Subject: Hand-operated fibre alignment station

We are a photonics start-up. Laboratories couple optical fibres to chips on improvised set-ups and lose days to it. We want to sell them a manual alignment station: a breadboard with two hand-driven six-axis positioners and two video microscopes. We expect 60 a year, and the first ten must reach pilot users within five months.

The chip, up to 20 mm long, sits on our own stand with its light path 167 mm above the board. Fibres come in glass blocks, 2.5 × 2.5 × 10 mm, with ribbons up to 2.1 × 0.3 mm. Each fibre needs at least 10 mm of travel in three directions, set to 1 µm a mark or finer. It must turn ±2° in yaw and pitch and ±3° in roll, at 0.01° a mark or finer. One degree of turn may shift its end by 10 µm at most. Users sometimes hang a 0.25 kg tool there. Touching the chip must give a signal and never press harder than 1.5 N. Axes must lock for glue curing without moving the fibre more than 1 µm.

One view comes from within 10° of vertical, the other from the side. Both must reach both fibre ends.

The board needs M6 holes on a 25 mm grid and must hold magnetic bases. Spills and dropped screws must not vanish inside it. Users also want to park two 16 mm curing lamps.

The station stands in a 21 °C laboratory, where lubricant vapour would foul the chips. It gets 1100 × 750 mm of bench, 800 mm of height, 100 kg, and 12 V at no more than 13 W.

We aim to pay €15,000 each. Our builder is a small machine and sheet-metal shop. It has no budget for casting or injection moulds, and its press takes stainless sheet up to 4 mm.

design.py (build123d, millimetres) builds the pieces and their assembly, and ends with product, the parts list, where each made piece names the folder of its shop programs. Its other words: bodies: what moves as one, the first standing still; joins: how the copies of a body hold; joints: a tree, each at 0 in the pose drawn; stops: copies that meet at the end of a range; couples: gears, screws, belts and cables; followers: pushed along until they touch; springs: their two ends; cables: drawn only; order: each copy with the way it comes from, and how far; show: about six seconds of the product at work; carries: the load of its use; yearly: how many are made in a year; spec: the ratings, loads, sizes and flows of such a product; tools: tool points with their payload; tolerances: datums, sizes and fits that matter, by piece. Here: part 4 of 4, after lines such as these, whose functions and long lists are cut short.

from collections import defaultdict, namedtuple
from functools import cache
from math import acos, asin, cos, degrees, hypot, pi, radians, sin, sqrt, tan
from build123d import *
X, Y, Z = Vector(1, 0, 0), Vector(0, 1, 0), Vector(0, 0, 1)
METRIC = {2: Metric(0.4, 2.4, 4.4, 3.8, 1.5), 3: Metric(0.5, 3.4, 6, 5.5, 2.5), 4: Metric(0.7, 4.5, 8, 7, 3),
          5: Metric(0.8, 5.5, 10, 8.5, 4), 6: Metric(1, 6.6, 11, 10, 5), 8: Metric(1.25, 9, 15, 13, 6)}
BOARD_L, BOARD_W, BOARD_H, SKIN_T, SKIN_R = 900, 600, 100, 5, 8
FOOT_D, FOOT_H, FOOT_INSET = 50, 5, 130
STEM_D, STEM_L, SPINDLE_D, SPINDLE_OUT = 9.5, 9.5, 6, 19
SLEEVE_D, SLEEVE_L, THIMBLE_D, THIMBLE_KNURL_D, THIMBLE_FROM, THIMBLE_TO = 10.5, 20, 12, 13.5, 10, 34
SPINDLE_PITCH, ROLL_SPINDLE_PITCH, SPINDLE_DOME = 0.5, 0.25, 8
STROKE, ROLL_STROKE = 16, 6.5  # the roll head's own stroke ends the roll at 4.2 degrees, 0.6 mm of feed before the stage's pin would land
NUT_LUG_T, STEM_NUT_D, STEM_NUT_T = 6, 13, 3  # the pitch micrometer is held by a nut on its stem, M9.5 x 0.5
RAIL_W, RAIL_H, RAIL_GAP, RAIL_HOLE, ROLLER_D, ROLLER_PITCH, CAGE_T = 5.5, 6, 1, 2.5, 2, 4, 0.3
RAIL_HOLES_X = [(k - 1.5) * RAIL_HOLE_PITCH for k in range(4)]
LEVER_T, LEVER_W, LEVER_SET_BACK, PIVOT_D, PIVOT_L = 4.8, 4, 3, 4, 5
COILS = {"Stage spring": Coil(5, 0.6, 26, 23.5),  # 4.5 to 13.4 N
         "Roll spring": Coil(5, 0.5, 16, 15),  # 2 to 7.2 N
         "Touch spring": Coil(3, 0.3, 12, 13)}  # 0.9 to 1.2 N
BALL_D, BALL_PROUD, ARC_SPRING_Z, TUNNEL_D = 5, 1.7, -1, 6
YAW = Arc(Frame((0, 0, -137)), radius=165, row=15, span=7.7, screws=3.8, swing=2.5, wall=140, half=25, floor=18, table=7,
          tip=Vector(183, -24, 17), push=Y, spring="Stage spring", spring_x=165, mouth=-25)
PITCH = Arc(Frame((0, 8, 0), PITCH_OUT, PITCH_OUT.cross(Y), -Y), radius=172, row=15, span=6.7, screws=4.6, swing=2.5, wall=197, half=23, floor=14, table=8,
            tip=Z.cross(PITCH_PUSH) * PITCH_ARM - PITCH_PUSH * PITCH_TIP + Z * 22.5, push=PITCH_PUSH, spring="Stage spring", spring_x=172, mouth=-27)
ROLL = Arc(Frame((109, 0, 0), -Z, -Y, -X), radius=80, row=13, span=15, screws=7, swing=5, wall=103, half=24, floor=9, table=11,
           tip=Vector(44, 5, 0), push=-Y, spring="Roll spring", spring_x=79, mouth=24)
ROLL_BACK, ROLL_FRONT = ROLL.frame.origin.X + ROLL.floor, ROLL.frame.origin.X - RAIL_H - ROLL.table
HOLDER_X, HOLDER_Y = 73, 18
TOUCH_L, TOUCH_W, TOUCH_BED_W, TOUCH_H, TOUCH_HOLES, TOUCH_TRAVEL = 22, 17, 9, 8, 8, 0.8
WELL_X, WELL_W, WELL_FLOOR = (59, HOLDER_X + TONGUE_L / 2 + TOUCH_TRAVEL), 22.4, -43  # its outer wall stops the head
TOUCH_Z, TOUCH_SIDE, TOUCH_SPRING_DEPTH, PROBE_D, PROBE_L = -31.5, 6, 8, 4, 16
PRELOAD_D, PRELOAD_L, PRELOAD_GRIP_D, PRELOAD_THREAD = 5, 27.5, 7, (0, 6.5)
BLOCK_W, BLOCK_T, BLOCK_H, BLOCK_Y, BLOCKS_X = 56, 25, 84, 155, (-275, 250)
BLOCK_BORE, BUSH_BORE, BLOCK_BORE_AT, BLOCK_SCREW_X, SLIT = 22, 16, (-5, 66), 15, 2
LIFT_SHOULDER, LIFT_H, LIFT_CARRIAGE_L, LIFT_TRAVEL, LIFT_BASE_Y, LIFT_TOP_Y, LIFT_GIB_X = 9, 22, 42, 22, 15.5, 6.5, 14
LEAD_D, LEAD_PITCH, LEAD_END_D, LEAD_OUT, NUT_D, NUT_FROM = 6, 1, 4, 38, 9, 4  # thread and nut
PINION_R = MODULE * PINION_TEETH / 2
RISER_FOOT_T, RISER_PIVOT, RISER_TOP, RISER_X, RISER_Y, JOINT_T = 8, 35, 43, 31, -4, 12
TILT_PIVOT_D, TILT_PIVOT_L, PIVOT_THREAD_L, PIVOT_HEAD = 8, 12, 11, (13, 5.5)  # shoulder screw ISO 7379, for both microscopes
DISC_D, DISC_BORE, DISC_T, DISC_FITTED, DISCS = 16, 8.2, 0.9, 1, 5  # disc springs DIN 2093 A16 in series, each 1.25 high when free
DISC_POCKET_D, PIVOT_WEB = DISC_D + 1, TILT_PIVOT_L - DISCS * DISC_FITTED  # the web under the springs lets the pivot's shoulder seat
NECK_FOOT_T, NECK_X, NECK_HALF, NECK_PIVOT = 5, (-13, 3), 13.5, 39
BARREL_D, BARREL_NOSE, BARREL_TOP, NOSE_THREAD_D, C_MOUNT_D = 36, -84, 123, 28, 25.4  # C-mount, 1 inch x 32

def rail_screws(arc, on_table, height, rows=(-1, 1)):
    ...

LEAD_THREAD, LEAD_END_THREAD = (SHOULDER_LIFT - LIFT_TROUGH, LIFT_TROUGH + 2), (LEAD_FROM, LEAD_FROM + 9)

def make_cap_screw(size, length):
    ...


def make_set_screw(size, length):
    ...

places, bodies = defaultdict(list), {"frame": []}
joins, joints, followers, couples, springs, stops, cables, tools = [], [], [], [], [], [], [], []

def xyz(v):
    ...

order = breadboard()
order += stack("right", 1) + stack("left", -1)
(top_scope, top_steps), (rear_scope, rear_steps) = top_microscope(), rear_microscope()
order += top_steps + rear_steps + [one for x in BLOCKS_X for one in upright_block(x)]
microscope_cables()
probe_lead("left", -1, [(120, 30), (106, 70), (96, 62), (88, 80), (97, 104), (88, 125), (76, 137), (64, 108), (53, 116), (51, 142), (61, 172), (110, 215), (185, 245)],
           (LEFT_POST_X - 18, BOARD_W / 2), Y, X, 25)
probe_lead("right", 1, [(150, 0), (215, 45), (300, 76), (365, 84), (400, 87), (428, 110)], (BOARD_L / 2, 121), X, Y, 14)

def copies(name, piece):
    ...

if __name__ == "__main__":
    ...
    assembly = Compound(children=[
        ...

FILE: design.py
        *copies("Screw M3x10", make_cap_screw(3, 10)),  # Screw M3x10
        *copies("Screw M3x12", make_cap_screw(3, 12)),  # Screw M3x12
        *copies("Screw M3x6", make_cap_screw(3, 6)),  # Screw M3x6
        *copies("Screw M3x8", make_cap_screw(3, 8)),  # Screw M3x8
        *copies("Screw M4x8", make_cap_screw(4, 8)),  # Screw M4x8
        *copies("Screw M4x10", make_cap_screw(4, 10)),  # Screw M4x10
        *copies("Screw M4x12", make_cap_screw(4, 12)),  # Screw M4x12
        *copies("Screw M4x16", make_cap_screw(4, 16)),  # Screw M4x16
        *copies("Screw M4x20", make_cap_screw(4, 20)),  # Screw M4x20
        *copies("Screw M4x25", make_cap_screw(4, 25)),  # Screw M4x25
        *copies("Screw M6x12", make_cap_screw(6, 12)),  # Screw M6x12
        *copies("Screw M8x20", make_cap_screw(8, 20)),  # Screw M8x20
        *copies("Set screw M3x10", make_set_screw(3, 10)),  # Set screw M3x10
        *copies("Set screw M3x12", make_set_screw(3, 12)),  # Set screw M3x12
        *copies("Set screw M3x20", make_set_screw(3, 20)),  # Set screw M3x20
        *copies("Set screw M3x3", make_set_screw(3, 3)),  # Set screw M3x3
        *copies("Set screw M3x6", make_set_screw(3, 6)),  # Set screw M3x6
        *copies("Set screw M4x6", make_set_screw(4, 6)),  # Set screw M4x6
    ])


BLACK, SATIN, BLACK_STEEL = "black anodised", "stainless steel", "blackened steel"
STAINLESS, BRASS, RAIL_STEEL, PIN_STEEL = "stainless steel 303", "brass C360", "bearing steel 100Cr6", "free-cutting steel 11SMnPb30"


def thread(male, d, pitch, start, end):
    return {"male": male, "d": d, "pitch": pitch, "from": xyz(Vector(start)), "to": xyz(Vector(end))}


def m3_through(points, height):
    return [thread(False, 3, 0.5, p, Vector(p) + Z * height) for p in points]


def made(name, material="aluminium 6061-T6", finish=BLACK, **words):
    return {name: {"folder": name.lower().replace(" ", "_"), "material": material, "finish": finish, **words}}


def bought(name, catalogue, finish, **words):
    return {name: {"bought": catalogue, "finish": finish, **words}}


def micrometer_head(name, stroke, pitch, tip="flat", nut=False):
    catalogue = f"micrometer head, {stroke} mm stroke, {pitch} mm lead screw, 50 divisions, {tip} carbide tip" + ", threaded stem" * nut
    stem = [thread(True, STEM_D, 0.5, Z * (NUT_LUG_T - 1), Z * STEM_L)] * nut
    return {**bought(name + " sleeve", catalogue, SATIN, material=STAINLESS, grams=11, threads=[thread(False, SPINDLE_D, pitch, Z * -SLEEVE_L, Z * -8), *stem]),
            **bought(name + " thimble", catalogue, SATIN, material=STAINLESS, grams=22, threads=[thread(True, SPINDLE_D, pitch, Z * (-SLEEVE_L - stroke / 2), (0, 0, 0))])}


def arc_guide(name, arc):
    """A guide maker grinds these to order as matched sets."""
    pieces = {}
    for row, side in (("inner", -1), ("outer", 1)):
        catalogue = f"curved crossed-roller guide R{arc.radius + side * arc.row}, size 2"
        for part, on_table in (("base", False), ("table", True)):
            pieces |= bought(f"{name} {row} {part} rail", catalogue, "steel", material=RAIL_STEEL, threads=m3_through(rail_screws(arc, on_table, 0, [side]), RAIL_H))
        pieces |= bought(f"{name} {row} cage", catalogue, "steel", material=RAIL_STEEL)
    return pieces


def knurled_screw(name, length, head, finish=SATIN):
    return bought(name, f"knurled thumb screw M3x{length}, head {head}", finish, material=STAINLESS, threads=[thread(True, 3, 0.5, (0, 0, 0), (0, 0, -length))])


def pivot_screw(name, finish, material):
    return bought(name, f"shoulder screw {TILT_PIVOT_D} x {TILT_PIVOT_L}, M6, with thread lock", finish, material=material,
                  threads=[thread(True, 6, 1, Z * -TILT_PIVOT_L, Z * (-TILT_PIVOT_L - PIVOT_THREAD_L))])


GUIDE, TOUCH_SLIDE = "crossed-roller guide VR2-60", "miniature ball slide 17 x 22"
ZOOM, LIGHT = "zoom lens 0.7 to 4.5x, C-mount, 50 mm collar, working distance 100 mm", "LED ring light 12 V 3 W"
HANDED = ("Stage carriage", "Drop plate", "Yaw base", "Yaw table", "Pitch base", "Pitch table", "Roll base", "Roll table", "Gusset", "Pedestal", "Head", "Arm")
MILLED = ("Base plate", "Stage base", "Bridge", "Bridge upright", "Upright block", "Post clamp", "Lift base", "Lift carriage", "Rack body", "Rack table", "Over leg",
          "Over plate", "Reach bracket", "Tilt arm", "Ring arm", "Neck", *(f"{name} {hand}" for name in HANDED for hand in "RL"))

pieces = {
    **made("Top skin", "stainless steel 430", SATIN),
    **made("Bottom skin", "mild steel S235", "grey paint"),
    **made("Long side", "steel DC01", "black paint"),
    **made("Short side", "steel DC01", "black paint"),
    **made("Corner cover", "stainless steel 304", SATIN),
    **made("Core strip", "galvanised steel DX51D", "zinc steel"),
    **made("Cup strip", "HIPS", "white plastic"),
    **{name: words for piece in MILLED for name, words in made(piece).items()},
    **made("Riser", threads=[thread(False, 6, 1, (0, RISER_Y, RISER_PIVOT), (0, RISER_Y + JOINT_T, RISER_PIVOT))]),
    **made("Hanger", threads=[thread(False, 6, 1, (0, 0, 0), (JOINT_T, 0, 0))]),
    **made("Pedestal R", threads=[thread(False, PRELOAD_D, METRIC[PRELOAD_D].pitch, (ROLL_FRONT, HOLDER_Y - TOUCH_SIDE, TOUCH_Z), (WELL_X[1], HOLDER_Y - TOUCH_SIDE, TOUCH_Z))]),
    **made("Pedestal L", threads=[thread(False, PRELOAD_D, METRIC[PRELOAD_D].pitch, (-ROLL_FRONT, HOLDER_Y - TOUCH_SIDE, TOUCH_Z), (-WELL_X[1], HOLDER_Y - TOUCH_SIDE, TOUCH_Z))]),
    **made("Lever", "tool steel O1", BLACK_STEEL),
    **made("Lock plate", "steel DC01", BLACK_STEEL),
    **{name: words for piece in ("Yaw lock blade", "Pitch lock blade", "Roll lock blade", "Spring anchor") for name, words in made(piece, "stainless steel 304", SATIN).items()},
    **made("Fibre jaw", "acetal (POM)", "black plastic"),
    **made("Preload screw", STAINLESS, SATIN, threads=[thread(True, PRELOAD_D, METRIC[PRELOAD_D].pitch, *[Z * z for z in PRELOAD_THREAD])]),
    **made("Post", STAINLESS, "polished stainless steel"),
    **made("Flange", STAINLESS, SATIN),
    **made("Lift gib", BRASS, "brass"),
    **made("Rack gib", BRASS, "brass"),
    **made("Lead nut", BRASS, "brass", threads=[thread(False, LEAD_D, LEAD_PITCH, (-NUT_D / 2, 0, LIFT_SHOULDER), (NUT_D / 2, 0, LIFT_SHOULDER))]),
    **made("Lead screw", STAINLESS, SATIN, threads=[thread(True, d, METRIC[d].pitch, Z * a, Z * b) for d, (a, b) in ((LEAD_D, LEAD_THREAD), (LEAD_END_D, LEAD_END_THREAD))]),
    **made("Collar", STAINLESS, SATIN),
    **made("Lift knob", STAINLESS, SATIN),
    **made("Rack knob", STAINLESS, SATIN),
    **made("Rack", BRASS, "brass"),
    **made("Pinion", STAINLESS, SATIN),
    **made("Pinion bush", BRASS, "brass"),
    **{name: words for piece in COILS for name, words in made(piece, "spring steel", "steel").items()},
    **bought("Foot", f"FOOT {FOOT_D}x{FOOT_H}", "black rubber"),
    **micrometer_head("Micrometer", STROKE, SPINDLE_PITCH),
    **micrometer_head("Domed micrometer", STROKE, SPINDLE_PITCH, "spherical"),
    **micrometer_head("Fine-pitch micrometer", ROLL_STROKE, ROLL_SPINDLE_PITCH),
    **micrometer_head("Clamp-nut micrometer", STROKE, SPINDLE_PITCH, nut=True),
    **bought("Stem nut", "slotted clamp nut M9.5 x 0.5", SATIN, material=STAINLESS, threads=[thread(False, STEM_D, 0.5, (0, 0, 0), Z * STEM_NUT_T)]),
    **bought("Rail", GUIDE, "steel", material=RAIL_STEEL, threads=m3_through([(x, RAIL_HOLE, 0) for x in RAIL_HOLES_X], RAIL_H)),
    **bought("Roller cage", GUIDE, "steel", material=RAIL_STEEL),
    **arc_guide("Yaw", YAW),
    **arc_guide("Pitch", PITCH),
    **arc_guide("Roll", ROLL),
    **bought("Touch slide bed", TOUCH_SLIDE, "steel", material="stainless steel 420", threads=m3_through([(s * TOUCH_HOLES, 0, 0) for s in (-1, 1)], 4)),
    **bought("Touch slide table", TOUCH_SLIDE, "steel", material="stainless steel 420", threads=m3_through([(s * TOUCH_HOLES, 0, 4) for s in (-1, 1)], 4)),
    **bought("Touch probe", "eddy-current displacement sensor M4, flush, range 1 mm, calibrated on aluminium, 12 V 10 mA", BLACK_STEEL, material=STAINLESS, grams=1.3,
             threads=[thread(True, PROBE_D, 0.7, (0, 0, 0), (0, 0, 10))]),
    **bought("Zoom barrel", ZOOM, BLACK, material="aluminium 6061-T6", grams=430,
             threads=[thread(True, C_MOUNT_D, 0.794, (0, 0, BARREL_TOP), (0, 0, BARREL_TOP + 4)),
                      thread(True, NOSE_THREAD_D, 0.75, (0, 0, BARREL_NOSE + 4), (0, 0, BARREL_NOSE))]),
    **bought("Barrel screw", ZOOM, SATIN, material=STAINLESS),
    **bought("Objective", ZOOM, "#1c1a24 plastic", material="glass", grams=6),
    **bought("Ring light", LIGHT, BLACK, material="aluminium 6061-T6", grams=70,
             threads=[thread(False, NOSE_THREAD_D, 0.75, (0, 0, 4), (0, 0, -2))]),
    **bought("Diffuser", LIGHT, "#d4d4d0 plastic", material="acrylic", grams=6),
    **bought("Camera", "HDMI microscope camera 1080p, C-mount, 12 V 3 W", "#2c2c2e paint", material="aluminium 6061-T6", grams=220,
             threads=[thread(False, C_MOUNT_D, 0.794, (0, 0, 0), (0, 0, 5))]),
    **bought("HDMI plug", "moulded HDMI type A plug", "black plastic", material="PVC", grams=6),
    **bought("HDMI angle plug", "moulded HDMI type A angle plug", "black plastic", material="PVC", grams=5),
    **bought("DC plug", "moulded barrel plug 5.5 x 2.1, 12 V 2 A", "black plastic", material="PVC", grams=3),
    **bought("DC angle plug", "moulded barrel angle plug 5.5 x 2.1, 12 V 2 A", "black plastic", material="PVC", grams=2),
    **bought("Light plug", "moulded keyed two-pole lamp plug, 12 V 1 A", "black plastic", material="PVC", grams=3),
    **bought("Sensor plug", "moulded keyed three-pole sensor plug", "black plastic", material="PVC", grams=3),
    **bought("Cable clip", "self-adhesive cable clip for round posts", "black plastic", material="PA6"),
    **knurled_screw("Lock screw short", 8, 8),
    **knurled_screw("Stage lock screw", 8, 8, BLACK_STEEL),
    **knurled_screw("Jaw screw", 10, 6),
    **knurled_screw("Thumb screw", 8, 13),
    **bought("Lever pivot", f"shoulder screw {PIVOT_D} x {PIVOT_L}, M3, with thread lock", "steel", material="alloy steel 42CrMo4",
             threads=[thread(True, 3, 0.5, (0, 0, -PIVOT_L), (0, 0, -PIVOT_L - 4.5))]),
    **pivot_screw("Hanger pivot", BLACK_STEEL, "alloy steel 42CrMo4"),
    **pivot_screw("Tilt pivot", SATIN, STAINLESS),
    **bought("Spring pin short", "grooved pin with neck DIN 1469, 2.5 x 10", "steel", material=PIN_STEEL),
    **bought("Spring pin long", "grooved pin with neck DIN 1469, 2.5 x 16", "steel", material=PIN_STEEL),
    **bought("Disc spring", "disc spring washer DIN 2093 A16, 16 x 8.2 x 0.9", SATIN, material="spring steel"),
    **bought("Block bush", f"plain bronze bush ISO 4379, {BUSH_BORE} x {BLOCK_BORE} x {BLOCK_T}", "brass", material="phosphor bronze"),
    **bought("Thrust washer", f"NYLON M{LEAD_D}", "white plastic"),
    **bought("Washer M4", "ISO7089 M4", BLACK_STEEL),
    **bought("Thrust ball", f"BALL {BALL_D}", "steel"),
    **bought("Lock nut", "ISO10511 M4", BLACK_STEEL),
    **bought("Thin nut M3", "ISO4035 M3", BLACK_STEEL),
    **bought("Thin nut M4", "ISO4035 M4", BLACK_STEEL),
    **{name: {"bought": "ISO4762 " + name.split()[-1], "finish": SATIN if "M8" in name or "M2" in name else BLACK_STEEL} for name in places if name.startswith("Screw")},
    **{name: {"bought": "ISO4026 " + name.split()[-1], "finish": SATIN if "x20" in name or "x12" in name else BLACK_STEEL} for name in places if name.startswith("Set screw")},
    **bought("Oil hole screw", "ISO4762 M3x6", SATIN),
    **bought("Pin 8x24", "ISO2338 8x24", "steel"),
    **bought("Dowel 3x10", "ISO2338 3x10", "steel"),
    **bought("Grooved pin 2.5x10", "grooved pin ISO 8745, 2.5 x 10", "steel", material=PIN_STEEL),
    **bought("Grooved pin 2.5x16", "grooved pin ISO 8745, 2.5 x 16", "steel", material=PIN_STEEL),
}


def turns(mm, pitch=SPINDLE_PITCH):
    return mm / pitch * 360


def pinion_turns(mm):
    return round(degrees(mm / PINION_R))


def both(**moves):
    return {f"{side} {axis.replace('_', ' ')}": value for side in ("left", "right") for axis, value in moves.items()}


product = {
    "name": "Manual fibre alignment station (micromanipulator system)",
    "yearly": 60,
    "pieces": pieces,
    "bodies": bodies,
    "joins": joins,
    "joints": joints,
    "stops": stops,
    "followers": followers,
    "couples": couples,
    "springs": springs,
    # Each electric part has a lead of its own, with its return core and a plug that fits nothing else, to a unit that stands outside:
    # each camera to its 12 V adapter (0.25 A) and, by HDMI, to its monitor; each ring light to its dimmer (0 to 12 V, 0.25 A);
    # each touch probe to the probe display (12 V, 10 mA, analogue signal). The axes are worked by hand: no drives, no stop button.
    "cables": cables,
    "tools": tools,
    "order": order,
    "show": [
        {"move": {"top tilt": 7, "top across knob": pinion_turns(-20), "top depth knob": pinion_turns(-10), "rear across knob": pinion_turns(3),
                  "left post lift knob": turns(-3, LEAD_PITCH), "rear tilt": 2, **both(feed_coarse=turns(-6), lift_coarse=turns(-6))}, "seconds": 1.5},
        {"move": {"top focus knob": turns(-13, LEAD_PITCH), "right post lift knob": turns(-12, LEAD_PITCH), "rear depth knob": pinion_turns(11),
                  "left post lift knob": turns(7, LEAD_PITCH), "rear tilt": 0,
                  **both(cross_coarse=turns(6), yaw_micrometer=turns(7), pitch_micrometer=turns(-7), roll_micrometer=turns(2.8, ROLL_SPINDLE_PITCH))}, "seconds": 1.5},
        {"move": both(cross_coarse=0, lift_coarse=0, yaw_micrometer=0, pitch_micrometer=0, roll_micrometer=0), "seconds": 1.5},
        {"move": both(feed_coarse=turns(4.5)), "seconds": 1},
        {"move": both(cross_fine=turns(3), feed_fine=turns(6), lift_fine=turns(-3)), "seconds": 1},
    ],
    "carries": [{"on": [bridge], "newtons": 20} for bridge in ("Bridge-1", "Bridge-2")],
    # The webs under the disc springs, from the faces that rub
    "tolerances": {
        "Tilt arm": {"general": "ISO 2768-mK", "datums": [[DISC_D / 2, JOINT_T / 2, 0], [TILT_PIVOT_D / 2, PIVOT_WEB / 2, 0]],
                     "features": [{"at": [DISC_D / 2, JOINT_T / 2 - PIVOT_WEB, 0], "place": 0.05}]},
        "Neck": {"general": "ISO 2768-mK", "datums": [[NECK_X[1], DISC_D / 2, -NECK_PIVOT], [NECK_X[1] - PIVOT_WEB / 2, TILT_PIVOT_D / 2, -NECK_PIVOT]],
                 "features": [{"at": [NECK_X[1] - PIVOT_WEB, DISC_D / 2, -NECK_PIVOT], "place": 0.05}]},
    },
    "spec": {"grams": 80000, "size": [BOARD_L, BOARD_W, 623], "volts": 12, "watts": 13},  # the mass is an estimate
}
